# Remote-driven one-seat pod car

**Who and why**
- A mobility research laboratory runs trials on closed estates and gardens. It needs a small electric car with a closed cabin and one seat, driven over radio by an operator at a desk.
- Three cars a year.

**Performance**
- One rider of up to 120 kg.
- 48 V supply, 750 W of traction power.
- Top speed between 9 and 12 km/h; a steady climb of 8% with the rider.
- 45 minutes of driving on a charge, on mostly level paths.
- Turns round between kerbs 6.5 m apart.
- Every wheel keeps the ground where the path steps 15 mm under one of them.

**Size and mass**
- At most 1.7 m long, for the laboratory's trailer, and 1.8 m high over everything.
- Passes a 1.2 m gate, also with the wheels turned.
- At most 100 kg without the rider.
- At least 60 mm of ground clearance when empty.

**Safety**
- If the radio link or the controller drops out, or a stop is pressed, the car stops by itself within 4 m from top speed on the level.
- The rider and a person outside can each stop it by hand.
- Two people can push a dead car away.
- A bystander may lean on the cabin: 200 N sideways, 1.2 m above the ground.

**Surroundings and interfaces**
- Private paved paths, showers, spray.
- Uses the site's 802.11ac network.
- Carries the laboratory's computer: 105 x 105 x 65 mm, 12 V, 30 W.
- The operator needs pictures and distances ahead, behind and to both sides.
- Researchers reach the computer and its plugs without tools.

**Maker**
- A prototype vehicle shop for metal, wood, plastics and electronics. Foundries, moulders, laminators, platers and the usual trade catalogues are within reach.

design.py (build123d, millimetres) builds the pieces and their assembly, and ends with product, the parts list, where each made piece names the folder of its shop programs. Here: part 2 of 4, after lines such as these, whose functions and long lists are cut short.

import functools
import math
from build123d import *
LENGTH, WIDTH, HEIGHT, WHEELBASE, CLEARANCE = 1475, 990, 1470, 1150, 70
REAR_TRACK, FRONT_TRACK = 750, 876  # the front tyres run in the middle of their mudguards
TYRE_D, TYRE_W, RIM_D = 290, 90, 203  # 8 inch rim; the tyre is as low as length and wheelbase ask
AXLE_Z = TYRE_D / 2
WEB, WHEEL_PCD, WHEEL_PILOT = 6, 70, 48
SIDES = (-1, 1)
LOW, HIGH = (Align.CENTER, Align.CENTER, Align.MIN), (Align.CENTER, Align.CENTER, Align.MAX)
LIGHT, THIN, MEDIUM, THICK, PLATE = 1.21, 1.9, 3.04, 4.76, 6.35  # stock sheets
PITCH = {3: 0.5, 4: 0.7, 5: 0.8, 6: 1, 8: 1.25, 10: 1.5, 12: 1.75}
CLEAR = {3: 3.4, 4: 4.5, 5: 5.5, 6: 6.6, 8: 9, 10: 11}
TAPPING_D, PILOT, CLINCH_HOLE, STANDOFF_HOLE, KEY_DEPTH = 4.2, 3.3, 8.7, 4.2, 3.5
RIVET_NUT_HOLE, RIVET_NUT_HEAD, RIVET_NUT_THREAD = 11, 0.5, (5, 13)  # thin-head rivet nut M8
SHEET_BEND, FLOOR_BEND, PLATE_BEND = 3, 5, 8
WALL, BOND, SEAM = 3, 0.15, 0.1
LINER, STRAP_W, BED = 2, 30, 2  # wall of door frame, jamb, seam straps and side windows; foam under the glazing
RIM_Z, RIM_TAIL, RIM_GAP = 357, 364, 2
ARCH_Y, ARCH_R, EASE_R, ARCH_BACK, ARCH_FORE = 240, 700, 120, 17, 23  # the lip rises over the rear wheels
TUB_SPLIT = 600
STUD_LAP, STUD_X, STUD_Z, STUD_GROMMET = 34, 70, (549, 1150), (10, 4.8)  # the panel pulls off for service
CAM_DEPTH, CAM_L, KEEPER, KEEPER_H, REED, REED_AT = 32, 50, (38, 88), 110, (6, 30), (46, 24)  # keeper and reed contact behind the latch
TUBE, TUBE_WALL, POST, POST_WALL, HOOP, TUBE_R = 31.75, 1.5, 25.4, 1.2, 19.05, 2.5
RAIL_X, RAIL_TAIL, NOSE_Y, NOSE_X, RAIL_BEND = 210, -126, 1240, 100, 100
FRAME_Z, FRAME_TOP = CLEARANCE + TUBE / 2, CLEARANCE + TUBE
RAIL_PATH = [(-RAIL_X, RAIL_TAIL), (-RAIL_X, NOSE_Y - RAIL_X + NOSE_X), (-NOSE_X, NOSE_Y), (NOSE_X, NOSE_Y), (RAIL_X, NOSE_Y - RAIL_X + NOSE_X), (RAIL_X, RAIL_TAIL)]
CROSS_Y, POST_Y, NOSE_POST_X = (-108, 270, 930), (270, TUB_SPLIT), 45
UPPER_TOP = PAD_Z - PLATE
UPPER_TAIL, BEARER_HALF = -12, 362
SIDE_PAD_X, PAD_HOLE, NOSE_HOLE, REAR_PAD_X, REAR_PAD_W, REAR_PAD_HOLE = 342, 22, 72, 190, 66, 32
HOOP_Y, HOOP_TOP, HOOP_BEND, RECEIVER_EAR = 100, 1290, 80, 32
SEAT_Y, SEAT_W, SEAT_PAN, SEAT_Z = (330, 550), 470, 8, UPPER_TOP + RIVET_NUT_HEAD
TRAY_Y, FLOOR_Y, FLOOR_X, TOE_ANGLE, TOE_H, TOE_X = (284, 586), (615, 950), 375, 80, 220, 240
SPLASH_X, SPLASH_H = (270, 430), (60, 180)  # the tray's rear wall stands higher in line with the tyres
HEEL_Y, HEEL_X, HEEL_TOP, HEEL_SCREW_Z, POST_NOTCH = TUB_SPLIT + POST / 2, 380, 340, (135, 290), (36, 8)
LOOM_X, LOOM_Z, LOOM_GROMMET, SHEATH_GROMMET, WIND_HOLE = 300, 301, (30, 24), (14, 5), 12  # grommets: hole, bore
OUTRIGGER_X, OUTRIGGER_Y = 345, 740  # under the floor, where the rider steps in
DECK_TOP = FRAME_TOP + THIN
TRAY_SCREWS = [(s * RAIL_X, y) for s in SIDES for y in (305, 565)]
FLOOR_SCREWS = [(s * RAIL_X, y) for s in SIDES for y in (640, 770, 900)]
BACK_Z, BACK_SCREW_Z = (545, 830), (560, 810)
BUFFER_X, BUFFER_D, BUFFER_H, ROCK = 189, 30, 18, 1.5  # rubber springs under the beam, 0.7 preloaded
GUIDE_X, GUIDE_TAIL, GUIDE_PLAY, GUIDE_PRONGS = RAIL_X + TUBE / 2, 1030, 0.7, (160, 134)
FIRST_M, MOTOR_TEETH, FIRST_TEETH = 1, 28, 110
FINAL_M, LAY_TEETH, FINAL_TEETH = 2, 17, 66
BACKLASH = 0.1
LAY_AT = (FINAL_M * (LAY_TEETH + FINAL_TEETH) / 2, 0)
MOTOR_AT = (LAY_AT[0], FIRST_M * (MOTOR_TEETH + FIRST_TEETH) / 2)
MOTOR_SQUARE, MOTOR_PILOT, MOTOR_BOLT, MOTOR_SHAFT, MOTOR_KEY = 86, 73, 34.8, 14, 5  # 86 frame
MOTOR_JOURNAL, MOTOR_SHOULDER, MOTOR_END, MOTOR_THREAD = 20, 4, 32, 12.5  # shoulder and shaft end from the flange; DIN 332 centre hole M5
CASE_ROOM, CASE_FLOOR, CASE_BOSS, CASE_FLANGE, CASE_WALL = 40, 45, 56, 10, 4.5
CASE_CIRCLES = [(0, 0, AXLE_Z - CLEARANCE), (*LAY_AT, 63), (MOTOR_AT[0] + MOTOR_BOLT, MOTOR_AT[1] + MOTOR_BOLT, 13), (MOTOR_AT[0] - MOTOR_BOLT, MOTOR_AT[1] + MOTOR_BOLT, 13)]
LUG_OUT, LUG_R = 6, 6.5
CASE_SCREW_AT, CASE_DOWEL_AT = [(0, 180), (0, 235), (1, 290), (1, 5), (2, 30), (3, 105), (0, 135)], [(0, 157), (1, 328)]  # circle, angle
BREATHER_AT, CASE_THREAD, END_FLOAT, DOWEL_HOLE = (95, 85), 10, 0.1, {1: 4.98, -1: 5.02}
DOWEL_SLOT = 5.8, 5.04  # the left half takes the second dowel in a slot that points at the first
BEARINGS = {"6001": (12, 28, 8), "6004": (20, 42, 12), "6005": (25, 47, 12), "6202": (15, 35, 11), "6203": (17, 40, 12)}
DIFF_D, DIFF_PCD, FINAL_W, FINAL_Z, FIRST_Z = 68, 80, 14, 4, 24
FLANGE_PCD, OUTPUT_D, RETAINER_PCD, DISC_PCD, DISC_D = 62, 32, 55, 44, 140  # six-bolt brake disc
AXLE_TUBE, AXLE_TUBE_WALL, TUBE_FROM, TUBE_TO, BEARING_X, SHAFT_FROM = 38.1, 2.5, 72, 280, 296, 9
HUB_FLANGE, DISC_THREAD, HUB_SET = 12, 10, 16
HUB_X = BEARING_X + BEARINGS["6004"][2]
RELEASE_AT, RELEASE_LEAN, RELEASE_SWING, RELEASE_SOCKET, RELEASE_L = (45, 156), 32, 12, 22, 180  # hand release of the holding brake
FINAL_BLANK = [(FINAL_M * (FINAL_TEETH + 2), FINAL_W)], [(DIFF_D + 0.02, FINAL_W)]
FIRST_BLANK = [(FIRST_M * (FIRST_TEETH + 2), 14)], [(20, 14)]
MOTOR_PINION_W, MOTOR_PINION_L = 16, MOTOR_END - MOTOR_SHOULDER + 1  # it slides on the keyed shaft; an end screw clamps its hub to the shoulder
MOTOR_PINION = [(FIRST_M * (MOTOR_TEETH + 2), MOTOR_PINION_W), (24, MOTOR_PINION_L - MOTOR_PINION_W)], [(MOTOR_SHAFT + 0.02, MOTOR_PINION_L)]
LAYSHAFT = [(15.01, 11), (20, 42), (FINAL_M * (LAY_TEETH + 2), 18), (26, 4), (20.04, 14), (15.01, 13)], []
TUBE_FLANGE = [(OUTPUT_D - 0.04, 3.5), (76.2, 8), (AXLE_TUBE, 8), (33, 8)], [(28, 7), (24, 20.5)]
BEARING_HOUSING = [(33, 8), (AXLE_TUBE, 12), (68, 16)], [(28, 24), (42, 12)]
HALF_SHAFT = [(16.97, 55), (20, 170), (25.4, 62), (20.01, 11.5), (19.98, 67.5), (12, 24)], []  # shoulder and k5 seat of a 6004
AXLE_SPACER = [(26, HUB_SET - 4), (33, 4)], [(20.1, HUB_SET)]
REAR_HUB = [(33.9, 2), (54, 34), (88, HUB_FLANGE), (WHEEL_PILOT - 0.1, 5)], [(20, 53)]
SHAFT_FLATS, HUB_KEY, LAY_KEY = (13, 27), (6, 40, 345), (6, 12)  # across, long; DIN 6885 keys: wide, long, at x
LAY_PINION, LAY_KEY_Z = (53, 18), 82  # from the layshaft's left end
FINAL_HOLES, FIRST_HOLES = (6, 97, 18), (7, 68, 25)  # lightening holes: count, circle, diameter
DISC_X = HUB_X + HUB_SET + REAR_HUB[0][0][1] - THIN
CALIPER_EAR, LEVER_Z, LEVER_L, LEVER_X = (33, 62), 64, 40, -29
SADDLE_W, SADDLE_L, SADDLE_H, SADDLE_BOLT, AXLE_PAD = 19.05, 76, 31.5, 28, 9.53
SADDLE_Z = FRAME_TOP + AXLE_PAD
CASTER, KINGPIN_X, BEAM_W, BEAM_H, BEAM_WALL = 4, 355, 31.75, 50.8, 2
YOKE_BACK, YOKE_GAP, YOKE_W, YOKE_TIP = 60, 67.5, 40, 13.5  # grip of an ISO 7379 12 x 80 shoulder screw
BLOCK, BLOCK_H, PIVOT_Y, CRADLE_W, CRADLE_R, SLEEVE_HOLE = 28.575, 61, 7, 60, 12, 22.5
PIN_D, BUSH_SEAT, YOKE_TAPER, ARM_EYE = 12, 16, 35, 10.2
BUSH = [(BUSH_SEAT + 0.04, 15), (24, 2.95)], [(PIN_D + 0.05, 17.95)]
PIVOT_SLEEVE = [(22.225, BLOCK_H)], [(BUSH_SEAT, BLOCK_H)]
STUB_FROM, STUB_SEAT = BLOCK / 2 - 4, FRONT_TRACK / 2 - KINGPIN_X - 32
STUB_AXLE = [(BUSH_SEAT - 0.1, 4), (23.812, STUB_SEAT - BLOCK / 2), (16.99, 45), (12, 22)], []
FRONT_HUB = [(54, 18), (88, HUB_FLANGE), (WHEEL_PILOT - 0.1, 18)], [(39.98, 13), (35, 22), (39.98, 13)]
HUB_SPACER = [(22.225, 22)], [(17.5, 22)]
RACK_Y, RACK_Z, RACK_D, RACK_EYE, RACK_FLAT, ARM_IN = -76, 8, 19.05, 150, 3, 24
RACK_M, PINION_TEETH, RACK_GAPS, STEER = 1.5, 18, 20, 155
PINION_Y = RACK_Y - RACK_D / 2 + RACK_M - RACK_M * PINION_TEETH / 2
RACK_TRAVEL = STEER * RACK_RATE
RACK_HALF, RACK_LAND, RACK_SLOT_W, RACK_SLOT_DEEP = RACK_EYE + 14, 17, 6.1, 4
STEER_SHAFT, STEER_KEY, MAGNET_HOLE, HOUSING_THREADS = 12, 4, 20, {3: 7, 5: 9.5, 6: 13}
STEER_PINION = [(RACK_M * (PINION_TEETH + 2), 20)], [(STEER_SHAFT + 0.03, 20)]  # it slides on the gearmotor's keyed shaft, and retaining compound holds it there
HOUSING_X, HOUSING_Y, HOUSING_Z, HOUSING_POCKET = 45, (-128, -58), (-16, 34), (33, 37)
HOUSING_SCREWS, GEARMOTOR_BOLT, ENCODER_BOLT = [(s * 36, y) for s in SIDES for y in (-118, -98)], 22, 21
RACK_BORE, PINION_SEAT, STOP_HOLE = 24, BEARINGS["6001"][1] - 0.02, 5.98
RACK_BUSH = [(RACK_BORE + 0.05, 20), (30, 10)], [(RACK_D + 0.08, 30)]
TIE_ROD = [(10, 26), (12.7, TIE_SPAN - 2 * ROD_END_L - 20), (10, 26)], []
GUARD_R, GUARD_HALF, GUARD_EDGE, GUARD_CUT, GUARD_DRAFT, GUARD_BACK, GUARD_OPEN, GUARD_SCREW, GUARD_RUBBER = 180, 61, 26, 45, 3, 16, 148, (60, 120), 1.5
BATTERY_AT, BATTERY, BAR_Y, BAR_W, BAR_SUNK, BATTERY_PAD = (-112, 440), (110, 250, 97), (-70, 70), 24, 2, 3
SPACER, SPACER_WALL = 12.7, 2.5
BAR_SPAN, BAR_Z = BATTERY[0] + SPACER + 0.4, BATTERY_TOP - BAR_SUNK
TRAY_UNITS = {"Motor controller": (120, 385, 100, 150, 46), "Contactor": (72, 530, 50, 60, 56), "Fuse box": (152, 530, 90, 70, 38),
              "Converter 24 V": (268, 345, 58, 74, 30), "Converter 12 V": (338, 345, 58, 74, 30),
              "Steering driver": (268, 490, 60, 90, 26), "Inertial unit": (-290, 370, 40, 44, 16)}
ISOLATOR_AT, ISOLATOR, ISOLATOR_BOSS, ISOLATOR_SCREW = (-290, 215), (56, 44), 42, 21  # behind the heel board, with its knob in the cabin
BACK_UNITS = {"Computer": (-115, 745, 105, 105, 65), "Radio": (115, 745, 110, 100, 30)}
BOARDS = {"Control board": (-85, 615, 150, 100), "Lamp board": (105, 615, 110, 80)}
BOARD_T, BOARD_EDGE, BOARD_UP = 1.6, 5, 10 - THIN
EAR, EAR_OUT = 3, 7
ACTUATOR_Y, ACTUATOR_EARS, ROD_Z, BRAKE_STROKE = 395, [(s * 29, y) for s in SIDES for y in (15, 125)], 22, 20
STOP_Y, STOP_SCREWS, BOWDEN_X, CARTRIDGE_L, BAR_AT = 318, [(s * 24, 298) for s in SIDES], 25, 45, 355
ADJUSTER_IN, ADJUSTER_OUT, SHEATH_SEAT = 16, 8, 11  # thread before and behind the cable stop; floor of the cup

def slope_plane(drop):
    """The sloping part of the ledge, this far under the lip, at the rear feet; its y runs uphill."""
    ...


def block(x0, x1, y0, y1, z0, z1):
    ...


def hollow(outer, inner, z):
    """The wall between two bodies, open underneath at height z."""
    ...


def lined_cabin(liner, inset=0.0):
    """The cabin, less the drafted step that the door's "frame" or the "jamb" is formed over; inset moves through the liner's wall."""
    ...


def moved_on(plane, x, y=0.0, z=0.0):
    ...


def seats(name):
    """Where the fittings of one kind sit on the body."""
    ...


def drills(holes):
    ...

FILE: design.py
def make_door_keeper():
    """Bonded on the jamb: the latch's cam presses it there. It holds the door's reed contact."""
    with BuildPart() as keeper:
        with BuildSketch(seats("latch")[0].offset(-CAM_DEPTH + 0.1)), Locations((sum(KEEPER) / 2, 0)):
            RectangleRounded(KEEPER[1] - KEEPER[0], KEEPER_H, 4)
        extrude(amount=CAM_DEPTH)
        chamfer(keeper.faces().sort_by(Axis.X)[-1].edges(), 2)
        with Locations(*seats("reed")):
            Hole(REED[0] / 2 + 0.05, REED[1])
        add(lined_cabin("jamb", LINER + 2 * BOND), mode=Mode.INTERSECT)
    return keeper.part


def guard_body(inset=0.0):
    """A drum about X whose sides lean in toward the top."""
    with BuildPart() as drum:
        Cylinder(GUARD_R - inset, 4 * GUARD_HALF, rotation=(0, 90, 0))
        for s in SIDES:
            split(bisect_by=Plane((s * (GUARD_HALF - inset), 0, 0), z_dir=(-s, 0, -math.tan(math.radians(GUARD_DRAFT)))))
        fillet(drum.edges().filter_by(GeomType.ELLIPSE), GUARD_EDGE - inset)
    return drum.part


def guard_opening():
    with BuildSketch(Plane.YZ) as opening:
        Circle(GUARD_OPEN)
    return opening.sketch


def guard_seats():
    """The two screws in the mudguard's inner side; z points out of the wall."""
    wall = Plane((-GUARD_HALF, 0, 0), x_dir=(0, 1, 0), z_dir=(-1, 0, math.tan(math.radians(GUARD_DRAFT))))
    return [wall.shift_origin(wall.from_local_coords((s * GUARD_SCREW[0], -GUARD_SCREW[1]))) for s in SIDES]


def make_mudguard():
    with BuildPart() as guard:
        add(hollow(guard_body(), guard_body(WALL), GUARD_CUT))
        extrude(guard_opening(), 2 * GUARD_HALF, dir=(1, 0, 0), mode=Mode.SUBTRACT)
        add(drills([(seat, CLEAR[5]) for seat in guard_seats()]), mode=Mode.SUBTRACT)
    return guard.part


# ================================================================ helpers for the machined pieces
def stepped(steps, bore=False):
    """(radius, z) along the outside or the bore of a turned piece, with 0.5 chamfers on its outer edges."""
    points, z, way = [], 0, -1 if bore else 1
    for k, (d, length) in enumerate(steps):
        for level, other, along in ((z, k - 1, 1), (z + length, k + 1, -1)):
            rise = way * (d - steps[other][0]) / 2 if 0 <= other < len(steps) else 1
            edge = min(0.5, rise / 2) if rise > 0.1 else 0
            points += [(d / 2 - way * edge, level), (d / 2, level + along * edge)][::along] if edge else [(d / 2, level)]
        z += length
    return points


def length_of(profile):
    return sum(length for _, length in profile[0])


def turned(profile):
    """The half section of a turned piece, to be revolved about Z."""
    outside, bore = profile
    with BuildSketch(Plane.XZ) as half:
        Polygon(*stepped(outside), *(stepped(bore, True)[::-1] if bore else [(0, length_of(profile)), (0, 0)]), align=None)
    return half.sketch


def lathe_piece(profile):
    with BuildPart() as piece:
        revolve(turned(profile), Axis.Z)
    return piece.part


def blind_thread(d, depth):
    """A tapped blind hole at each current location, drilled three pitches deeper."""
    Hole(d / 2, depth)
    Hole((d - PITCH[d]) / 2, depth + 3 * PITCH[d])


def tooth_gap(module, teeth):
    """The gap after the tooth that lies on +X: two involute flanks and the root."""
    pitch, base, root = module * teeth / 2, module * teeth / 2 * math.cos(math.radians(20)), module * (teeth / 2 - 1.25)
    involute = lambda r: math.tan(a := math.acos(min(base / r, 1))) - a
    half_tooth = lambda r: (math.pi * module - 2 * BACKLASH) / (4 * pitch) + involute(pitch) - involute(r)
    radii = [max(base, root) + (pitch + 1.2 * module - max(base, root)) * (k / 4) ** 1.4 for k in range(5)]
    at = lambda r, a: (r * math.cos(a), r * math.sin(a))
    one, other = [at(r, half_tooth(r)) for r in radii], [at(r, 2 * math.pi / teeth - half_tooth(r)) for r in radii]
    feet = [at(root, half_tooth(base)), at(root, 2 * math.pi / teeth - half_tooth(base))] if base > root else []
    with BuildSketch() as gap:
        with BuildLine():
            Spline(one)
            Spline(other)
            Polyline(one[0], *feet, other[0])
            Line(one[-1], other[-1])
        make_face()
    return gap.sketch


def cut_teeth(module, teeth, z, width):
    with BuildSketch(Plane.XY.offset(z), mode=Mode.PRIVATE) as gaps, PolarLocations(0, teeth):
        add(tooth_gap(module, teeth))
    extrude(gaps.sketch, width, dir=(0, 0, 1), mode=Mode.SUBTRACT)


def keyway_top(bore, width):
    """How far a DIN 6885 hub keyway reaches from the axis."""
    return bore / 2 + {4: 1.8, 5: 2.3, 6: 2.8}[width]


def cut_keyway(bore, width, length):
    Box(keyway_top(bore, width), width, length, align=(Align.MIN, Align.CENTER, Align.MIN), mode=Mode.SUBTRACT)


def cut_key_seat(d, width, length, z):
    """A DIN 6885 seat on the +X side of a shaft along Z."""
    with BuildSketch(Plane((d / 2 - KEY_DEPTH, 0, z), x_dir=(0, 0, 1), z_dir=(1, 0, 0)), mode=Mode.PRIVATE) as seat:
        SlotOverall(length, width)
    extrude(seat.sketch, 4, mode=Mode.SUBTRACT)


def tube_section(w, h, wall, plane=Plane.XY):
    with BuildSketch(plane) as section:
        RectangleRounded(w, h, TUBE_R)
        RectangleRounded(w - 2 * wall, h - 2 * wall, TUBE_R - wall, mode=Mode.SUBTRACT)
    return section.sketch


def box_tube(size, wall, length):
    with BuildPart() as tube:
        extrude(tube_section(size, size, wall), length)
    return tube.part


def bent_section(plane, corners, t, radius):
    """The edge view of a bent sheet, from the corners of its middle line."""
    with BuildSketch(plane) as section:
        with BuildLine():
            FilletPolyline(*corners, radius=radius + t / 2)
        trace(line_width=t)
    return section.sketch


def round_hull(circles):
    """The outline that a band takes round circles (x, y, r), listed anticlockwise."""
    leaves = []
    for (x0, y0, r0), (x1, y1, r1) in zip(circles, circles[1:] + circles[:1]):
        leaves.append(math.atan2(y1 - y0, x1 - x0) - math.acos((r0 - r1) / math.hypot(x1 - x0, y1 - y0)))
    on = lambda c, a: (c[0] + c[2] * math.cos(a), c[1] + c[2] * math.sin(a))
    with BuildSketch() as hull:
        with BuildLine():
            for k, circle in enumerate(circles):
                come, go = leaves[k - 1], leaves[k]
                ThreePointArc(on(circle, come), on(circle, come + (go - come) % math.tau / 2), on(circle, go))
                Line(on(circle, go), on(circles[(k + 1) % len(circles)], go))
        make_face()
    return hull.sketch


# ================================================================ frame
def make_perimeter_tube():
    with BuildPart() as tube:
        with BuildLine():
            FilletPolyline(*RAIL_PATH, radius=RAIL_BEND)
        sweep(tube_section(TUBE, TUBE, TUBE_WALL, Plane((*RAIL_PATH[0], 0), x_dir=(1, 0, 0), z_dir=(0, 1, 0))))
        with Locations(*[(x, y, TUBE / 2) for x, y in TRAY_SCREWS + FLOOR_SCREWS]):
            Hole(PILOT / 2, 4)
        with Locations(*[(s * BUFFER_X, WHEELBASE, TUBE / 2) for s in SIDES]):
            Hole(RIVET_NUT_HOLE / 2, 4)
    return tube.part


def make_cross_tube():
    return box_tube(TUBE, TUBE_WALL, 2 * RAIL_X - TUBE)


def make_centre_tube():
    return box_tube(TUBE, TUBE_WALL, CROSS_Y[2] - CROSS_Y[1] - TUBE)


def make_nose_tube():
    return box_tube(TUBE, TUBE_WALL, NOSE_Y - CROSS_Y[2] - TUBE)


def make_outrigger():
    return box_tube(TUBE, TUBE_WALL, OUTRIGGER_X - RAIL_X - TUBE / 2)


def make_post():
    """The front pair's pilot holes take the heel board."""
    with BuildPart() as post:
        extrude(tube_section(POST, POST, POST_WALL), UPPER_TOP - POST - FRAME_TOP)
        with Locations(*[Plane((0, POST / 2, z - FRAME_TOP), z_dir=(0, 1, 0)) for z in HEEL_SCREW_Z]):
            Hole(PILOT / 2, 2 * POST_WALL)
    return post.part


def make_nose_post():
    return box_tube(POST, POST_WALL, UPPER_TOP - FRAME_TOP)


def make_bearer():
    return box_tube(POST, POST_WALL, 2 * BEARER_HALF)


def make_upper_rail():
    with BuildPart() as rail:
        extrude(tube_section(POST, POST, POST_WALL), TUB_SPLIT - POST / 2 - UPPER_TAIL)
        with Locations(*[Plane((0, -POST / 2, y - UPPER_TAIL), z_dir=(0, -1, 0)) for y in SEAT_Y]):
            Hole(RIVET_NUT_HOLE / 2, 2 * POST_WALL)
    return rail.part


def hoop_path():
    return [(-RAIL_X, 0), (-RAIL_X, HOOP_TOP - UPPER_TOP), (RAIL_X, HOOP_TOP - UPPER_TOP), (RAIL_X, 0)]


def hoop_holes():
    """Pilot holes for the back panel and for the satellite receiver."""
    back = [Plane((s * RAIL_X, z - UPPER_TOP, -HOOP / 2), z_dir=(0, 0, -1)) for s in SIDES for z in BACK_SCREW_Z]
    return back + [Plane((s * RECEIVER_EAR, HOOP_TOP - UPPER_TOP + HOOP / 2, 0), z_dir=(0, 1, 0)) for s in SIDES]


def make_hoop():
    with BuildPart() as hoop:
        with BuildLine():
            FilletPolyline(*hoop_path(), radius=HOOP_BEND)
        sweep(tube_section(HOOP, HOOP, POST_WALL, Plane((*hoop_path()[0], 0), x_dir=(1, 0, 0), z_dir=(0, 1, 0))))
        with Locations(*hoop_holes()):
            Hole(PILOT / 2, 3)
    return hoop.part


def pad_holes(name):
    """Thread size and places of the tapped holes in a welded pad."""
    return {"side": (6, [(0, s * PAD_HOLE) for s in SIDES]), "nose": (6, [(s * NOSE_HOLE, -5) for s in (-1, 0, 1)]), "axle": (8, [(0, s * SADDLE_BOLT) for s in SIDES])}[name]


def pad(name, w, length, t):
    d, places = pad_holes(name)
    with BuildPart() as plate:
        with BuildSketch():
            RectangleRounded(w, length, 4)
            with Locations(*places):
                Circle(d / 2, mode=Mode.SUBTRACT)
        extrude(amount=t)
    return plate.part


def make_side_pad():
    return pad("side", 32, 68, PLATE)


def make_nose_pad():
    return pad("nose", 165, 30, PLATE)


def make_axle_pad():
    return pad("axle", SADDLE_W + 5, SADDLE_L + 6, AXLE_PAD)


def rear_pad_line():
    """Middle line of the rear pad in (y, z): up the end of the upper rail, then along the sloping ledge."""
    middle = slope_plane(RIM_GAP + WALL + THICK / 2)
    slope, y = math.tan(math.radians(ARCH_BACK)), UPPER_TAIL - THICK / 2
    end = middle.from_local_coords((0, 11))
    return [(y, UPPER_TOP - POST - 2), (y, middle.origin.Z + slope * (y - middle.origin.Y)), (end.Y, end.Z)]


def rear_pad_holes():
    """For a foot of the pod and a screw of the skirt."""
    return [moved_on(slope_plane(RIM_GAP + WALL), s * (RAIL_X - REAR_PAD_X)) for s in SIDES]


def make_rear_pad():
    with BuildPart() as bracket:
        extrude(bent_section(Plane.YZ, rear_pad_line(), THICK, FLOOR_BEND), REAR_PAD_W / 2, both=True)
        with Locations(*rear_pad_holes()):
            Hole(3, THICK + 1)
    return bracket.part


def cradle_line():
    half, top = (YOKE_GAP + PLATE) / 2, AXLE_Z - FRAME_TOP + 18
    return [(-half, top), (-half, PLATE / 2), (half, PLATE / 2), (half, top)]


def make_cradle():
    with BuildPart() as cradle:
        extrude(bent_section(Plane.YZ, cradle_line(), PLATE, PLATE_BEND), CRADLE_W / 2, both=True)
        fillet(cradle.edges().filter_by(Axis.Y).group_by(Axis.Z)[-1], CRADLE_R)
        with Locations(Plane.XZ), Locations((0, AXLE_Z - FRAME_TOP)):
            Hole(PIN_D / 2, YOKE_GAP)
    return cradle.part


def make_beam_guide():
    """A fork on the rail's side, in (y, z): its prongs take a blow on a front wheel off the pivot, and its floor ends the beam's rocking."""
    lean, rock, (rear_top, front_top), foot = math.radians(CASTER), math.radians(ROCK), GUIDE_PRONGS, CLEARANCE + 5
    reach = lambda along, across: (along / 2 - TUBE_R) * math.cos(lean) + (across / 2 - TUBE_R) * math.sin(lean) + TUBE_R
    floor = AXLE_Z - reach(BEAM_H, BEAM_W) / math.cos(rock) - (GUIDE_X + THICK) * math.tan(rock)
    rear = lambda z: WHEELBASE - BEAM_W / 2 / math.cos(lean) - (z - AXLE_Z) * math.tan(lean) - GUIDE_PLAY
    front = WHEELBASE + reach(BEAM_W, BEAM_H) + GUIDE_PLAY
    with BuildPart() as guide:
        with BuildSketch():
            Polygon((GUIDE_TAIL, foot), (front - 10, foot), (front + 18, FRAME_TOP), (front + 12, front_top), (front, front_top), (front, floor), (rear(floor), floor),
                    (rear(rear_top), rear_top), (rear(rear_top) - 14, rear_top), (rear(rear_top) - 42, floor + 6), (GUIDE_TAIL, FRAME_TOP - 5), align=None)
            fillet(vertices(), 2)
        extrude(amount=THICK)
    return guide.part


def floor_line():
    knee = Vector(FLOOR_Y[1], MEDIUM / 2)
    top = knee + Vector(TOE_H, 0).rotate(Axis.Z, TOE_ANGLE)
    return [(FLOOR_Y[0], MEDIUM / 2), (knee.X, knee.Y), (top.X, top.Y)]


def floor_edge():
    """The floor's right edge from above: it follows the fairing and leaves room for the steered wheel."""
    return [(FLOOR_X, FLOOR_Y[0]), (FLOOR_X, 700), (325, 885), (TOE_X, FLOOR_Y[1] - 15), (TOE_X, FLOOR_Y[1] + TOE_H)]


def make_floor():
    with BuildPart() as floor:
        extrude(bent_section(Plane.YZ, floor_line(), MEDIUM, FLOOR_BEND), FLOOR_X + 1, both=True)
        with BuildSketch(Plane.XY.offset(-1)):
            Polygon(*mirrored(floor_edge()), align=None)
        extrude(amount=TOE_H + 5, mode=Mode.INTERSECT)
        with Locations(*FLOOR_SCREWS):
            Hole(CLEAR[4] / 2, 4)
    return floor.part


def ear_places(units):
    """The two ear holes of each unit on a panel."""
    return [(x, y + s * (length / 2 + EAR_OUT)) for x, y, _, length, _ in units.values() for s in SIDES]


def tray_pilots():
    return ear_places(TRAY_UNITS) + [(x, ACTUATOR_Y + y) for x, y in ACTUATOR_EARS] + STOP_SCREWS


def battery_bolts():
    return [(BATTERY_AT[0] + s * BAR_SPAN / 2, BATTERY_AT[1] + y) for y in BAR_Y for s in SIDES]


def tray_line():
    """Middle line of the tray in (y, z): down its rear wall, which keeps the tyres' spray off, and forward."""
    y = TRAY_Y[0] + THIN / 2
    return [(y, SPLASH_H[1]), (y, THIN / 2), (TRAY_Y[1], THIN / 2)]


def splash_edge():
    """The right half of the rear wall's edge in (x, z), from above the bend to the middle."""
    (inner, outer), (low, high) = SPLASH_X, SPLASH_H
    return [(FLOOR_X, 12), (outer, 12), (outer, high), (inner + 30, high), (inner, low)]


def tray_holes():
    return (TRAY_SCREWS, CLEAR[4]), (tray_pilots(), PILOT), (battery_bolts(), CLINCH_HOLE)


def mirrored(half):
    """An outline from its right half."""
    return [*half, *[(-x, y) for x, y in half[::-1]]]


def make_tray():
    with BuildPart() as tray:
        extrude(bent_section(Plane.YZ, tray_line(), THIN, SHEET_BEND), SPLASH_X[1] + 1, both=True)
        with BuildSketch(Plane.XZ):
            Polygon(*mirrored([(FLOOR_X, -1), *splash_edge()]), align=None)
            with Locations(*[(s * BOWDEN_X, THIN + ROD_Z) for s in SIDES]):
                Circle(SHEATH_GROMMET[0] / 2, mode=Mode.SUBTRACT)
        extrude(amount=-LENGTH, mode=Mode.INTERSECT)
        for places, d in tray_holes():
            with Locations(*places):
                Hole(d / 2, 2 * THIN)
    return tray.part


def heel_line():
    """Middle line of the heel board in (y, z): a flange that closes the gap to the tray, then up the posts."""
    y, z = HEEL_Y + LIGHT / 2, FRAME_TOP + LIGHT / 2
    return [(TRAY_Y[1] + 1, z), (y, z), (y, HEEL_TOP)]


def heel_screws():
    return [(s * RAIL_X, z) for s in SIDES for z in HEEL_SCREW_Z]


def isolator_screws():
    return [(ISOLATOR_AT[0] + s * ISOLATOR_SCREW, ISOLATOR_AT[1] + s * ISOLATOR_SCREW) for s in SIDES]


def heel_holes():
    """In (x, z): for its screws, the isolator, the looms, and the key that winds the brake actuator back."""
    return ((heel_screws(), CLEAR[4]), (isolator_screws(), CLEAR[5]), ([ISOLATOR_AT], ISOLATOR_BOSS + 1),
            ([(s * LOOM_X, LOOM_Z) for s in SIDES], LOOM_GROMMET[0]), ([(0, DECK_TOP + ROD_Z)], WIND_HOLE))


def make_heel_board():
    """The wall between the rider's feet and the battery bay."""
    with BuildPart() as board:
        extrude(bent_section(Plane.YZ, heel_line(), LIGHT, SHEET_BEND), HEEL_X, both=True)
        with BuildSketch(Plane.XZ):
            with Locations(*[(s * RAIL_X, FRAME_TOP) for s in SIDES]):
                Rectangle(POST_NOTCH[0], 2 * POST_NOTCH[1])
            for places, d in heel_holes():
                with Locations(*places):
                    Circle(d / 2)
        extrude(amount=-LENGTH, mode=Mode.SUBTRACT)
    return board.part


def board_holes(name):
    *_, w, h = BOARDS[name]
    return [(a * (w / 2 - BOARD_EDGE), b * (h / 2 - BOARD_EDGE)) for a in SIDES for b in SIDES]


def standoff_places():
    return [(BOARDS[name][0] + x, BOARDS[name][1] + z) for name in BOARDS for x, z in board_holes(name)]


def make_back_panel():
    with BuildPart() as panel:
        with BuildSketch():
            with Locations((0, sum(BACK_Z) / 2)):
                RectangleRounded(2 * RAIL_X + HOOP, BACK_Z[1] - BACK_Z[0], 8)
            for places, d in (([(s * RAIL_X, z) for s in SIDES for z in BACK_SCREW_Z], CLEAR[4]), (ear_places(BACK_UNITS), PILOT), (standoff_places(), STANDOFF_HOLE)):
                with Locations(*places):
                    Circle(d / 2, mode=Mode.SUBTRACT)
            with Locations((0, 745)), GridLocations(24, 0, 3, 1):
                SlotOverall(110, 12, rotation=90, mode=Mode.SUBTRACT)
        extrude(amount=THIN)
    return panel.part


def make_battery_bar():
    with BuildPart() as bar:
        with BuildSketch():
            SlotCenterToCenter(BAR_SPAN, BAR_W)
            with GridLocations(BAR_SPAN, 0, 2, 1):
                Circle(CLEAR[6] / 2, mode=Mode.SUBTRACT)
        extrude(amount=THICK)
    return bar.part


def make_battery_spacer():
    """The bar's screw clamps it solid; its play on the screw lets it be pushed against the battery first."""
    with BuildPart() as spacer:
        Cylinder(SPACER / 2, BAR_Z - DECK_TOP, align=LOW)
        Hole(SPACER / 2 - SPACER_WALL)
    return spacer.part


def cable_stop_line():
    return [(TRAY_Y[0] + 6, MEDIUM / 2), (STOP_Y, MEDIUM / 2), (STOP_Y, ROD_Z + 12)]


def make_cable_stop():
    with BuildPart() as stop:
        extrude(bent_section(Plane.YZ, cable_stop_line(), MEDIUM, SHEET_BEND), BOWDEN_X + 12, both=True)
        with Locations(*STOP_SCREWS):
            Hole(CLEAR[4] / 2, 4)
        with Locations(Plane.XZ.offset(-STOP_Y)), Locations(*[(s * BOWDEN_X, ROD_Z) for s in SIDES]):
            Hole(CLEAR[6] / 2, 3)
    return stop.part


def make_brake_bar():
    """It pulls each brake wire through a spring cartridge."""
    with BuildPart() as bar:
        with BuildSketch():
            SlotCenterToCenter(2 * BOWDEN_X, 18)
            Circle(CLEAR[6] / 2, mode=Mode.SUBTRACT)
            with GridLocations(2 * BOWDEN_X, 0, 2, 1):
                Circle(3, mode=Mode.SUBTRACT)
        extrude(amount=THICK)
    return bar.part


# ================================================================ transaxle
def on_flange(places):
    """Points on the case's flange, from (circle, angle) pairs."""
    return [(CASE_CIRCLES[k][0] + (CASE_CIRCLES[k][2] + LUG_OUT) * math.cos(math.radians(a)), CASE_CIRCLES[k][1] + (CASE_CIRCLES[k][2] + LUG_OUT) * math.sin(math.radians(a))) for k, a in places]


def case_outline(grow=0.0):
    return round_hull([(x, y, r + grow) for x, y, r in CASE_CIRCLES])


def case_flange():
    with BuildSketch() as flange:
        add(case_outline(0.5))
        with Locations(*on_flange(CASE_SCREW_AT + CASE_DOWEL_AT)):
            Circle(LUG_R + 1)
        offset(amount=9)
        offset(amount=-9.5)
    return flange.sketch


def motor_bolts():
    return [(MOTOR_AT[0] + a * MOTOR_BOLT, MOTOR_AT[1] + b * MOTOR_BOLT) for a, b in ((1, -1), (1, 1), (-1, 1), (-1, -1))]


def case_boss(side):
    """The raised field round the bearings and, on the right, under the motor."""
    return round_hull([(0, 0, 39), (*LAY_AT, 24), *([(*p, 9) for p in motor_bolts()[:3]] if side > 0 else [])])


def circle_of(count, pcd, start=45):
    return [(pcd / 2 * math.cos(math.radians(start + 360 * k / count)), pcd / 2 * math.sin(math.radians(start + 360 * k / count))) for k in range(count)]


def case_bores():
    """Centre, diameter and depth from the parting face: two bearing seats and a relief for each inner ring."""
    return [((0, 0), BEARINGS["6005"][1], CASE_ROOM + BEARINGS["6005"][2] + END_FLOAT), (LAY_AT, BEARINGS["6202"][1], CASE_ROOM + BEARINGS["6202"][2] + END_FLOAT),
            ((0, 0), 38, CASE_ROOM + BEARINGS["6005"][2] + 0.6), (LAY_AT, 27, CASE_ROOM + BEARINGS["6202"][2] + 1)]


def flange_bolts():
    """None of them faces the motor, so that a key can swing on each."""
    return circle_of(4, FLANGE_PCD, 0)


def case_threads(side):
    """Screws of the tube flange and, on the right, of the motor; their holes are blind, to keep the grease in."""
    return flange_bolts() + (motor_bolts() if side > 0 else [])


def round_dowels(side):
    """Both dowels are pressed into the right half; only the first has a round hole in the left."""
    return on_flange(CASE_DOWEL_AT if side > 0 else CASE_DOWEL_AT[:1])


def dowel_slot():
    first, second = on_flange(CASE_DOWEL_AT)
    with BuildSketch() as slot, Locations(second):
        SlotOverall(*DOWEL_SLOT, rotation=math.degrees(math.atan2(second[1] - first[1], second[0] - first[0])))
    return slot.sketch


def case_half(side):
    way = (0, 0, side)
    with BuildPart() as case:
        extrude(case_flange(), CASE_FLANGE, dir=way)
        extrude(case_outline(), CASE_FLOOR, dir=way)
        extrude(case_boss(side), CASE_BOSS, dir=way)
        extrude(case_outline(-CASE_WALL), CASE_ROOM, dir=way, mode=Mode.SUBTRACT)
        for centre, d, depth in case_bores():
            with Locations(centre):
                Hole(d / 2, depth)
        through = [([(0, 0)], OUTPUT_D), (round_dowels(side), DOWEL_HOLE[side]), (on_flange(CASE_SCREW_AT), 5 if side > 0 else CLEAR[5])]
        for places, d in through + ([([MOTOR_AT], MOTOR_PILOT)] if side > 0 else [([BREATHER_AT], 8)]):
            with Locations(*places):
                Hole(d / 2, CASE_BOSS + 1)
        if side < 0:
            extrude(dowel_slot(), CASE_FLANGE, dir=way, mode=Mode.SUBTRACT)
        with Locations((0, 0, side * CASE_BOSS)), Locations(*case_threads(side)):
            blind_thread(6, CASE_THREAD)
    return case.part


def make_right_case():
    return case_half(1)


def make_left_case():
    return case_half(-1)


def make_final_gear():
    with BuildPart() as gear:
        revolve(turned(FINAL_BLANK), Axis.Z)
        cut_teeth(FINAL_M, FINAL_TEETH, 0, FINAL_W)
        with Locations(*circle_of(6, DIFF_PCD, 0)):
            Hole(3)
        with Locations(*circle_of(*FINAL_HOLES[:2], 30)):
            Hole(FINAL_HOLES[2] / 2)
    return gear.part


def make_first_gear():
    with BuildPart() as gear:
        revolve(turned(FIRST_BLANK), Axis.Z)
        cut_teeth(FIRST_M, FIRST_TEETH, 0, length_of(FIRST_BLANK))
        cut_keyway(20, LAY_KEY[0], length_of(FIRST_BLANK))
        with Locations(*circle_of(*FIRST_HOLES[:2], 30)):
            Hole(FIRST_HOLES[2] / 2)
    return gear.part


def make_motor_pinion():
    with BuildPart() as pinion:
        revolve(turned(MOTOR_PINION), Axis.Z)
        cut_teeth(FIRST_M, MOTOR_TEETH, 0, MOTOR_PINION_W)
        cut_keyway(MOTOR_SHAFT, MOTOR_KEY, MOTOR_PINION_L)
    return pinion.part


def make_layshaft():
    with BuildPart() as shaft:
        revolve(turned(LAYSHAFT), Axis.Z)
        cut_teeth(FINAL_M, LAY_TEETH, *LAY_PINION)
        cut_key_seat(20, *LAY_KEY, LAY_KEY_Z)
    return shaft.part


def make_tube_flange():
    with BuildPart() as flange:
        revolve(turned(TUBE_FLANGE), Axis.Z)
        with Locations(*flange_bolts()):
            Hole(CLEAR[6] / 2, 12)
    return flange.part


def make_axle_tube():
    with BuildPart() as tube:
        with BuildSketch():
            Circle(AXLE_TUBE / 2)
            Circle(AXLE_TUBE / 2 - AXLE_TUBE_WALL, mode=Mode.SUBTRACT)
        extrude(amount=TUBE_TO - TUBE_FROM)
    return tube.part


def make_bearing_housing():
    with BuildPart() as housing:
        revolve(turned(BEARING_HOUSING), Axis.Z)
        with Locations(Plane.XY.offset(length_of(BEARING_HOUSING))), Locations(*circle_of(4, RETAINER_PCD)):
            Hole(2.5, 17)
    return housing.part

def make_caliper_plate():
    """Holds the wheel bearing in, and carries the caliper on a fork; its X points up."""
    y, z = CALIPER_EAR
    with BuildPart() as plate:
        with BuildSketch():
            add(round_hull([(0, 0, 37), (z, -y, 10), (z, y, 10)]))
            with Locations((z + 6, 0)):
                RectangleRounded(40, 43, 4, mode=Mode.SUBTRACT)
            Circle(18, mode=Mode.SUBTRACT)
            for places, d in ((circle_of(4, RETAINER_PCD), CLEAR[5]), ([(z, s * y) for s in SIDES], CLEAR[6])):
                with Locations(*places):
                    Circle(d / 2, mode=Mode.SUBTRACT)
        extrude(amount=THICK)
    return plate.part


def make_half_shaft():
    across, long = SHAFT_FLATS
    with BuildPart() as shaft:
        revolve(turned(HALF_SHAFT), Axis.Z)
        with Locations(*[(0, s * (across / 2 + 2), 0) for s in SIDES]):
            Box(20, 4, long, align=LOW, mode=Mode.SUBTRACT)
        cut_key_seat(20, *HUB_KEY[:2], HUB_KEY[2] - SHAFT_FROM)
    return shaft.part


def make_axle_spacer():
    """Carries the hub nut's clamp from the hub to the bearing's inner ring."""
    return lathe_piece(AXLE_SPACER)


def make_rear_hub():
    with BuildPart() as hub:
        revolve(turned(REAR_HUB), Axis.Z)
        cut_keyway(20, HUB_KEY[0], length_of(REAR_HUB))
        with Locations(Plane.XY.offset(REAR_TRACK / 2 - WEB / 2 - HUB_X - HUB_SET)), Locations(*circle_of(4, WHEEL_PCD)):
            Hole(4, HUB_FLANGE + 1)
        with Locations(Plane.XY.offset(REAR_HUB[0][0][1])), Locations(*circle_of(6, DISC_PCD, 30)):
            blind_thread(5, DISC_THREAD)
    return hub.part


def make_brake_disc():
    with BuildPart() as disc:
        with BuildSketch():
            Circle(DISC_D / 2)
            Circle(17, mode=Mode.SUBTRACT)
            for places, d in ((circle_of(6, DISC_PCD, 30), CLEAR[5]), (circle_of(6, 80, 0), 22), (circle_of(12, 122, 15), 6)):
                with Locations(*places):
                    Circle(d / 2, mode=Mode.SUBTRACT)
        extrude(amount=THIN)
    return disc.part


def make_axle_saddle():
    """Welded under the axle tube, it takes the torque of drive and brakes into the frame; its Y points up."""
    with BuildPart() as saddle:
        with BuildSketch():
            Rectangle(SADDLE_L, SADDLE_H, align=(Align.CENTER, Align.MIN))
            with Locations((0, AXLE_Z - SADDLE_Z)):
                Circle(AXLE_TUBE / 2, mode=Mode.SUBTRACT)
        extrude(amount=SADDLE_W)
        with Locations(Plane.XZ), Locations(*[(s * SADDLE_BOLT, SADDLE_W / 2) for s in SIDES]):
            Hole(CLEAR[8] / 2, SADDLE_H + 1)
    return saddle.part


# ================================================================ front axle and steering
def sleeve_way():
    """The pivot is level; the beam leans back by the caster."""
    return Vector(0, 1, 0).rotate(Axis.X, -CASTER)


def make_beam():
    with BuildPart() as beam:
        extrude(tube_section(BEAM_W, BEAM_H, BEAM_WALL, Plane.YZ), KINGPIN_X - YOKE_BACK, both=True)
        with Locations(Plane((0, 0, 0), z_dir=sleeve_way())):
            Hole(SLEEVE_HOLE / 2, BEAM_W)
    return beam.part


def make_pivot_sleeve():
    return lathe_piece(PIVOT_SLEEVE)


def yoke_line():
    half = (YOKE_GAP + PLATE) / 2
    return [(YOKE_TIP, half), (PLATE / 2 - YOKE_BACK, half), (PLATE / 2 - YOKE_BACK, -half), (YOKE_TIP, -half)]


def make_yoke():
    with BuildPart() as yoke:
        extrude(bent_section(Plane.XZ, yoke_line(), PLATE, PLATE_BEND), YOKE_W / 2, both=True)
        with BuildSketch():
            add(round_hull([(0, 0, YOKE_TIP), (-YOKE_TAPER, 0, YOKE_W / 2)]))
            with Locations((-YOKE_TAPER, 0)):
                Rectangle(40, YOKE_W + 2, align=(Align.MAX, Align.CENTER))
        extrude(amount=YOKE_GAP, both=True, mode=Mode.INTERSECT)
        Hole(PIN_D / 2, YOKE_GAP)
    return yoke.part


def make_rack_plate():
    with BuildPart() as plate:
        with BuildSketch():
            with Locations((0, -BEAM_W / 2)):
                Rectangle(2 * HOUSING_X + 30, -HOUSING_Y[0] - BEAM_W / 2 + 2, align=(Align.CENTER, Align.MAX))
            fillet(vertices().group_by(Axis.Y)[0], 10)
            RectangleRounded(CRADLE_W + 10, -2 * HOUSING_Y[1], 6, mode=Mode.SUBTRACT)
            for places, d in (([(0, PINION_Y)], 56), (HOUSING_SCREWS, CLEAR[6])):
                with Locations(*places):
                    Circle(d / 2, mode=Mode.SUBTRACT)
        extrude(amount=THICK)
    return plate.part


def make_knuckle_block():
    with BuildPart() as knuckle:
        Box(BLOCK, BLOCK, BLOCK_H)
        Hole(BUSH_SEAT / 2)
        with Locations(Plane.YZ.offset(BLOCK / 2)):
            Hole(BUSH_SEAT / 2, BLOCK / 2 - STUB_FROM)
    return knuckle.part


def make_stub_axle():
    return lathe_piece(STUB_AXLE)


def make_steering_arm():
    """The right arm, about its kingpin; it points at the middle of the rear axle."""
    with BuildPart() as arm:
        with BuildSketch():
            add(round_hull([(0, -BLOCK / 2, BLOCK / 2 - 1), (-ARM_IN, RACK_Y, 13)]))
            Rectangle(3 * BLOCK, BLOCK, mode=Mode.SUBTRACT)
            with Locations((-ARM_IN, RACK_Y)):
                Circle(ARM_EYE / 2, mode=Mode.SUBTRACT)
        extrude(amount=PLATE)
    return arm.part


def stay_holes():
    """The mudguard's screws in (y, z), about the stub axle."""
    return [(p.Y, p.Z) for p in ((guard_place(1) * seat.location).position for seat in guard_seats())]


def guard_place(side):
    """A mudguard on its knuckle: turned back, and leaning so that its inner side stands upright."""
    out = BLOCK / 2 + PLATE + GUARD_RUBBER + GUARD_HALF * math.cos(math.radians(GUARD_DRAFT))
    return Pos(side * out, 0, 0) * Rot(GUARD_BACK, 0, 0) * Rot(0, 0, 90 - 90 * side) * Rot(0, -GUARD_DRAFT, 0)


def make_guard_stay():
    back, fore = sorted(stay_holes())
    with BuildPart() as stay:
        with BuildSketch():
            add(round_hull([(0, 28, 12), (*fore, 11), (*back, 11)]))
            add(round_hull([(-8, 62, 10), (0, 105, 10), (-56, 90, 10)]), mode=Mode.SUBTRACT)
            with Locations(back, fore):
                Circle(2.5, mode=Mode.SUBTRACT)
        extrude(amount=PLATE)
    return stay.part


def make_pivot_bush():
    return lathe_piece(BUSH)


def make_front_hub():
    with BuildPart() as hub:
        revolve(turned(FRONT_HUB), Axis.Z)
        with Locations(Plane.XY.offset(30)), Locations(*circle_of(4, WHEEL_PCD)):
            Hole(4, HUB_FLANGE + 1)
    return hub.part


def make_hub_spacer():
    return lathe_piece(HUB_SPACER)


def gearmotor_bolts():
    return [(a * GEARMOTOR_BOLT, PINION_Y + b * GEARMOTOR_BOLT) for a in SIDES for b in SIDES]


def encoder_bolts():
    return [(0, PINION_Y + s * ENCODER_BOLT) for s in SIDES]


def make_rack_housing():
    (rear, front), (foot, top), (pocket, deep) = HOUSING_Y, HOUSING_Z, HOUSING_POCKET
    with BuildPart() as housing:
        with Locations((0, (rear + front) / 2, foot)):
            Box(2 * HOUSING_X, front - rear, top - foot, align=LOW)
        with Locations(Plane.XY.offset(top)):
            with Locations((0, PINION_Y)):
                Hole(pocket / 2, deep)
                Hole(PINION_SEAT / 2, deep + BEARINGS["6001"][2])
                Hole(MAGNET_HOLE / 2, top - foot)
            with Locations(*gearmotor_bolts()):
                blind_thread(5, HOUSING_THREADS[5])
            with Locations((0, RACK_Y)):
                Hole(STOP_HOLE / 2, top - RACK_Z)
        with Locations(Plane.XY.offset(foot)):
            with Locations(*HOUSING_SCREWS):
                blind_thread(6, HOUSING_THREADS[6])
            with Locations(*encoder_bolts()):
                blind_thread(3, HOUSING_THREADS[3])
        with Locations(Plane.YZ), Locations((RACK_Y, RACK_Z)):
            Hole(RACK_BORE / 2, HOUSING_X + 1)
    return housing.part


def make_rack():
    """Along X; its teeth point to -Y, the flats and the stop slot to +Z."""
    pitch, line, lean = math.pi * RACK_M, RACK_M - RACK_D / 2, math.tan(math.radians(20))
    half_gap = lambda y: pitch / 4 + BACKLASH / 2 + (line - y) * lean
    with BuildPart() as rack:
        Cylinder(RACK_D / 2, 2 * RACK_HALF, rotation=(0, 90, 0))
        with BuildSketch(), GridLocations(pitch, 0, RACK_GAPS, 1):
            Polygon(*[(s * half_gap(y), y) for s, y in ((-1, line - 2), (1, line - 2), (1, line + 1.25 * RACK_M), (-1, line + 1.25 * RACK_M))], align=None)
        extrude(amount=RACK_D, both=True, mode=Mode.SUBTRACT)
        with BuildSketch(Plane.XY.offset(RACK_D / 2 - RACK_SLOT_DEEP)):
            SlotOverall(2 * RACK_TRAVEL + 6, RACK_SLOT_W)
        extrude(amount=RACK_D, mode=Mode.SUBTRACT)
        with Locations(*[(s * RACK_EYE, 0, RACK_FLAT) for s in SIDES]):
            Box(2 * RACK_LAND, RACK_D + 1, RACK_D, align=LOW, mode=Mode.SUBTRACT)
            Hole(5)
    return rack.part


def make_steering_pinion():
    with BuildPart() as pinion:
        revolve(turned(STEER_PINION), Axis.Z)
        cut_teeth(RACK_M, PINION_TEETH, 0, length_of(STEER_PINION))
        cut_keyway(STEER_SHAFT, STEER_KEY, length_of(STEER_PINION))
    return pinion.part


def make_rack_bush():
    return lathe_piece(RACK_BUSH)


def make_tie_rod():
    return lathe_piece(TIE_ROD)


# ================================================================ circuit boards
def bare_board(name):
    with BuildPart() as board:
        with BuildSketch():
            Rectangle(*BOARDS[name][2:])
            with Locations(*board_holes(name)):
                Circle(1.6, mode=Mode.SUBTRACT)
        extrude(amount=BOARD_T)
    return board.part


def make_control_board():
    return bare_board("Control board")


def make_lamp_board():
    return bare_board("Lamp board")


# ================================================================ standard parts
def socket_screw(d, length, head_d, head_h, key, crown):
    with BuildPart() as screw:
        Cylinder(head_d / 2, head_h, align=LOW)
        chamfer(screw.edges().sort_by(Axis.Z)[-1], crown)
        Cylinder(d / 2, length, align=HIGH)
        chamfer(screw.edges().sort_by(Axis.Z)[0], min(0.12 * d, 0.6))
        with BuildSketch(Plane.XY.offset(head_h)):
            RegularPolygon(key / 2, 6, major_radius=False)
        extrude(amount=-0.55 * head_h, mode=Mode.SUBTRACT)
    return screw.part


@functools.cache
def make_cap_screw(d, length):
    head_d, key = {3: (5.5, 2.5), 5: (8.5, 4), 6: (10, 5), 8: (13, 6), 10: (16, 8)}[d]
    return socket_screw(d, length, head_d, d, key, 0.08 * d)


@functools.cache
def make_button_screw(d, length):
    return socket_screw(d, length, {3: 5.7, 5: 9.5, 8: 14}[d], 0.55 * d, {3: 2, 5: 3, 8: 5}[d], 0.42 * d)


def make_wheel_bolt():
    with BuildPart() as bolt:
        with BuildSketch():
            RegularPolygon(6.5, 6, major_radius=False)
        extrude(amount=5.3)
        Cylinder(4, 16, align=HIGH)
    return bolt.part


@functools.cache
def make_tapping_screw(length):
    with BuildPart() as screw:
        with BuildSketch(Plane.XZ):
            Polygon((0, -length), (0.4, -length), (TAPPING_D / 2, 3.4 - length), (TAPPING_D / 2, 0), (4, 0), (4, 2), (2.6, 3.5), (0, 3.5), align=None)
        revolve(axis=Axis.Z)
        with BuildSketch(Plane.XY.offset(3.5)):
            Rectangle(4.2, 0.9)
            Rectangle(0.9, 4.2)
        extrude(amount=-1.8, mode=Mode.SUBTRACT)
    return screw.part


def make_shoulder_screw():
    with BuildPart() as screw:
        add(socket_screw(11.97, 80, 18, 9, 6, 0.8))
        Cylinder(5, 96, align=HIGH)
    return screw.part


@functools.cache
def make_nut(d, across, height, collar=0):
    with BuildPart() as nut:
        with BuildSketch():
            RegularPolygon(across / 2, 6, major_radius=False)
        extrude(amount=height)
        if collar:
            with Locations((0, 0, height)):
                Cone(0.47 * across, 0.4 * across, collar, align=LOW)
        Hole(d / 2)
    return nut.part


@functools.cache
def make_ring(bore, outside, width):
    """Washers, seals, clips, standoffs and round lock nuts."""
    with BuildPart() as ring:
        Cylinder(outside / 2, width, align=LOW)
        Hole(bore / 2)
    return ring.part


@functools.cache
def make_dowel(d, length):
    return lathe_piece(([(d, length)], []))


def make_pull_dowel():
    with BuildPart() as pin:
        add(make_dowel(6, 20))
        with Locations((0, 0, 20)):
            Hole(2, 6)
    return pin.part


@functools.cache
def make_inner_ring(size):
    bore, outside, width = BEARINGS[size]
    with BuildPart() as ring:
        Cylinder(bore / 2 + 0.16 * (outside - bore), width, align=LOW)
        Hole(bore / 2)
    return ring.part


@functools.cache
def make_outer_ring(size):
    bore, outside, width = BEARINGS[size]
    seal, land = bore / 2 + 0.16 * (outside - bore) + 0.1, outside / 2 - 0.16 * (outside - bore)
    with BuildPart() as ring:
        with BuildSketch(Plane.XZ):
            Polygon((seal, 0.3), (land, 0.3), (land, 0), (outside / 2, 0), (outside / 2, width), (land, width), (land, width - 0.3), (seal, width - 0.3), align=None)
        revolve(axis=Axis.Z)
    return ring.part


def make_key(width, length):
    """A DIN 6885 A key that lies along Z and stands up along X."""
    with BuildPart() as key:
        with BuildSketch(Plane((0, 0, 0), x_dir=(0, 0, 1), z_dir=(1, 0, 0))):
            SlotOverall(length, width)
        extrude(amount=width)
    return key.part


def make_clinch_nut():
    with BuildPart() as nut:
        Cylinder(5.5, 4, align=LOW)
        Cylinder(4.35, 0.9, align=HIGH)
        Hole(3)
    return nut.part


def make_rivet_nut(grip):
    """As set, in a wall of this thickness."""
    r, (start, end) = RIVET_NUT_HOLE / 2, RIVET_NUT_THREAD
    with BuildPart() as nut:
        revolve(revolved((4.6, RIVET_NUT_HEAD), (6, RIVET_NUT_HEAD), (6, 0), (r, 0), (r, -grip), (6.8, -grip), (6.8, -grip - 1.6), (r, -grip - 2), (r, -end), (4, -end), (4, -start), (4.6, -start)), Axis.Z)
    return nut.part


def make_buffer():
    """At its free height, on an M8 stud."""
    with BuildPart() as buffer:
        Cylinder(BUFFER_D / 2, BUFFER_H, align=LOW)
        fillet(buffer.edges().sort_by(Axis.Z)[-1], 2)
        Cylinder(4, 16, align=HIGH)
    return buffer.part


def make_grommet(hole, bore, wall):
    """The wall that it sits in lies under z = 0."""
    rim, barb, lip = hole / 2 + 2.5, hole / 2 + max(0.8, bore / 10), 1.1  # a wide bore lets the ring fold past a higher barb
    with BuildPart() as grommet:
        revolve(revolved((bore / 2, lip), (rim, lip), (rim, 0), (hole / 2, 0), (hole / 2, -wall), (barb, -wall), (hole / 2, -wall - 2), (bore / 2, -wall - 2)), Axis.Z)
    return grommet.part


def make_ball_stud():
    """Its base is bonded behind the rear panel; the pod's wall lies under z = 0."""
    neck, top = STUD_GROMMET[1] / 2, BED - BOND
    with BuildPart() as stud:
        revolve(revolved((0, top), (9, top), (9, 1.2), (neck, 1.2), (neck, -WALL - 3), (0, -WALL - 3)), Axis.Z)
        with Locations((0, 0, -WALL - 3.9)):
            Sphere(3)
    return stud.part


# ================================================================ bought units
def revolved(*corners):
    """A half section through (radius, z) corners."""
    with BuildSketch(Plane.XZ) as half:
        Polygon(*corners, align=None)
    return half.sketch


def both_ways(half):
    """Corners with their mirror images about z = 0, in order."""
    return [*half, *[(r, -z) for r, z in half[::-1]]]


def make_rim():
    r = RIM_D / 2
    with BuildPart() as rim:
        revolve(revolved(*both_ways([(WHEEL_PILOT / 2, WEB / 2), (r - 12, WEB / 2), (r - 3, 12), (r - 3, 40), (r + 8, 40), (r + 8, 36), (r, 36)])), Axis.Z)
        with Locations(*circle_of(4, WHEEL_PCD)):
            Hole(4.25)
        with BuildSketch(), PolarLocations(68, 8, 22.5):
            SlotOverall(34, 30)
        extrude(amount=WEB, both=True, mode=Mode.SUBTRACT)
    return rim.part


def make_tyre():
    r, crown, half = RIM_D / 2, TYRE_D / 2, TYRE_W / 2
    with BuildPart() as tyre:
        with BuildSketch(Plane.XZ):
            Polygon(*both_ways([(crown - 9, 26), (r + 19, half - 6), (r + 8, 30), (r, 30), (r, 36), (r + 8.5, 36), (r + 15, half), (crown, half)]), align=None)
            fillet(vertices().group_by(Axis.X)[-1], 22)
            with Locations(*[(crown, z) for z in (-24, -8, 8, 24)]):
                Rectangle(7, 4, mode=Mode.SUBTRACT)
        revolve(axis=Axis.Z)
    return tyre.part


def make_motor_stator():
    """Flange face at z = 0; the holding brake and the Hall board sit under the round cap."""
    with BuildPart() as motor:
        with BuildSketch():
            RectangleRounded(MOTOR_SQUARE, MOTOR_SQUARE, 6)
        extrude(amount=135)
        with BuildSketch(Plane.XY.offset(10)), GridLocations(2 * MOTOR_BOLT + 8, 2 * MOTOR_BOLT + 8, 2, 2):
            RectangleRounded(22, 22, 7)
        extrude(amount=130, mode=Mode.SUBTRACT)
        Cylinder(38, 178, align=LOW)
        Cylinder(MOTOR_PILOT / 2 - 0.05, 3, align=HIGH)
        with Locations((0, MOTOR_SQUARE / 2, 100)):
            Box(44, 26, 44)
        with Locations((0, RELEASE_AT[0] - 2, RELEASE_AT[1])), GridLocations(15.2, 0, 2, 1):
            Box(5, 16, 14)
        with Locations(Plane.YZ), Locations(RELEASE_AT):
            Hole(2.55, 12)
        with GridLocations(2 * MOTOR_BOLT, 2 * MOTOR_BOLT, 2, 2):
            Hole(CLEAR[6] / 2, 11)
        revolve(revolved((0, -4), (MOTOR_JOURNAL / 2 + 0.05, -4), (MOTOR_JOURNAL / 2 + 0.05, 20), (23.3, 20), (23.3, 125), (7.05, 125), (7.05, 170), (0, 170)), Axis.Z, mode=Mode.SUBTRACT)
    return motor.part


def make_motor_rotor():
    shaft, journal = MOTOR_SHAFT / 2, MOTOR_JOURNAL / 2
    with BuildPart() as rotor:
        revolve(revolved((0, -MOTOR_END), (shaft, -MOTOR_END), (shaft, -MOTOR_SHOULDER), (journal, -MOTOR_SHOULDER), (journal, 20.1), (23, 20.1), (23, 124.9), (shaft, 124.9), (shaft, 168), (0, 168)), Axis.Z)
        chamfer(rotor.edges().sort_by(Axis.Z)[0], 0.5)
        with Locations((0, 0, -MOTOR_END)):
            Hole(2.5, MOTOR_THREAD)
        with Locations((4, 0, -(MOTOR_END + MOTOR_SHOULDER) / 2)):
            add(make_key(MOTOR_KEY, 22))
    return rotor.part


def make_release_lever():
    """The holding brake's hand release: it pivots about X, and its handle screws in along Z."""
    with BuildPart() as lever:
        Cylinder(6, 10, rotation=(0, 90, 0))
        Cylinder(2.5, 20, rotation=(0, 90, 0))
        Cylinder(4.8, RELEASE_SOCKET, align=LOW)
        with Locations((0, 0, RELEASE_SOCKET)):
            Hole(3, 12)
    return lever.part


def make_release_handle():
    with BuildPart() as handle:
        Cylinder(4, RELEASE_L, align=LOW)
        Cylinder(3, 10, align=HIGH)
        with Locations((0, 0, RELEASE_L)):
            Sphere(10)
    return handle.part


def make_differential_case():
    """With its cross pin and two planet bevels, drawn without teeth"""
    outside, inside = [(46, 4), (DIFF_D / 2, 4), (DIFF_D / 2, 23), (15, 23), (15, CASE_ROOM), (12.505, CASE_ROOM), (12.505, 52)], [(8.7, 52), (8.7, 38.1), (10.55, 38.1), (10.55, 18.1), (29, 18.1)]
    with BuildPart() as case:
        revolve(revolved(*both_ways(outside + inside)), Axis.Z)
        Cylinder(5, 62, rotation=(0, 90, 0))
        with Locations(*[Plane((s * 15, 0, 0), z_dir=(s, 0, 0)) for s in SIDES]):
            Cone(6.5, 14, 9.5, align=LOW)
        with Locations(*circle_of(6, DIFF_PCD, 0)):
            Hole(CLEAR[6] / 2, 5)
    return case.part


def make_side_gear():
    with BuildPart() as gear:
        revolve(revolved((0, 7), (14, 7), (24, 15), (22, 18), (10.5, 18), (10.5, 38), (0, 38)), Axis.Z)
        with BuildSketch():
            Circle(8.5)
            Rectangle(20, SHAFT_FLATS[0] + 0.06, mode=Mode.INTERSECT)
        extrude(amount=40, mode=Mode.SUBTRACT)
        with Locations((0, 0, 38)):
            Hole(8.6, 2.5)
    return gear.part


def make_breather():
    with BuildPart() as breather:
        with BuildSketch():
            RegularPolygon(6.5, 6, major_radius=False)
        extrude(amount=5)
        Cylinder(5, 13, align=LOW)
        Cylinder(4, 5, align=HIGH)
    return breather.part


def make_right_caliper():
    """About the axle, with the disc in x = 0; the arm in front stops the cable's sheath."""
    y, z = CALIPER_EAR
    seat = HUB_X + THICK - DISC_X - THIN / 2
    with BuildPart() as caliper:
        add(block(-26, 13, -20, 20, 50, 82))
        fillet(caliper.edges().filter_by(Axis.X), 7)
        with BuildSketch(Plane.YZ.offset(seat)), Locations((0, z)):
            SlotCenterToCenter(2 * y, 17)
        extrude(amount=9.5)
        with BuildSketch(Plane.YZ.offset(-26)):
            Polygon((8, 76), (18, 76), (52, 96), (52, 110), (44, 110), (44, 101), (8, 81), align=None)
        extrude(amount=7)
        add(block(LEVER_X - 6, -25, 44, 52, LEVER_Z + LEVER_L - 6, LEVER_Z + LEVER_L + 6))
        Cylinder(DISC_D / 2 + 2, THIN + 0.6, rotation=(0, 90, 0), mode=Mode.SUBTRACT)
        with Locations(Plane.YZ.offset(seat)), Locations((-y, z), (y, z)):
            Hole(3, 10)
        with Locations(Plane.YZ.offset(-26)), Locations((0, LEVER_Z)):
            Hole(5.05, 16)
            with Locations((0, 0, 12)):
                Cylinder(8.2, 6.2, mode=Mode.SUBTRACT)
        with Locations(Plane.XZ.offset(-48)), Locations((LEVER_X, LEVER_Z + LEVER_L)):
            Hole(3, 5)
    return caliper.part


def make_left_caliper():
    with BuildPart() as caliper:
        add(make_right_caliper())
        mirror(about=Plane.YZ, mode=Mode.REPLACE)
    return caliper.part


def make_caliper_lever():
    """Its arm lies along X, its ramp spindle runs along Z into the caliper."""
    with BuildPart() as lever:
        extrude(round_hull([(0, 0, 10), (LEVER_L, 0, 5)]), 2.8, both=True)
        Cylinder(5, 18, align=LOW)
        with Locations((0, 0, 15)):
            Cylinder(8, 6)
    return lever.part


def make_actuator_case():
    with BuildPart() as case:
        add(block(-36, 36, 0, 140, 0, EAR))
        add(block(-18, 18, 0, 140, 0, ROD_Z + 17))
        with Locations((0, 95, ROD_Z + 30)):
            Cylinder(17, 90, rotation=(90, 0, 0))
        with Locations(*ACTUATOR_EARS):
            Hole(CLEAR[4] / 2, 4)
        with Locations((0, 0, ROD_Z)):
            Cylinder(6.05, 40, rotation=(90, 0, 0), mode=Mode.SUBTRACT)
        add(block(-10.1, 10.1, 15, 25 + BRAKE_STROKE, ROD_Z - 10.1, ROD_Z + 10.1), mode=Mode.SUBTRACT)
        with BuildSketch(Plane.XZ.offset(-140)), Locations((0, ROD_Z)):
            RegularPolygon(2.5, 6, major_radius=False)
        extrude(amount=8, mode=Mode.SUBTRACT)
    return case.part


def make_actuator_rod():
    """Its end face lies at z = 0, its nut runs in the case."""
    reach = ACTUATOR_Y + 15 - BAR_AT - THICK
    with BuildPart() as rod:
        Cylinder(6, reach, align=HIGH)
        with Locations((0, 0, -reach)):
            Box(20, 20, 10, align=HIGH)
        Hole(3, 11)
    return rod.part


def make_cable_adjuster():
    """A hollow M6 screw with a cup for the sheath; z = 0 lies on the cable stop."""
    with BuildPart() as adjuster:
        revolve(revolved((1.2, -ADJUSTER_IN), (3, -ADJUSTER_IN), (3, ADJUSTER_OUT), (4.5, ADJUSTER_OUT), (4.5, 20), (2.7, 20), (2.7, SHEATH_SEAT), (1.2, SHEATH_SEAT)), Axis.Z)
    return adjuster.part


def make_spring_cartridge():
    """The wire's nipple bears on a preloaded spring inside it; spring and plunger are not drawn"""
    with BuildPart() as cartridge:
        revolve(revolved((1.2, -6), (3, -6), (3, 0), (6, 0), (6, CARTRIDGE_L - 1), (5, CARTRIDGE_L), (1.2, CARTRIDGE_L)), Axis.Z)
    return cartridge.part
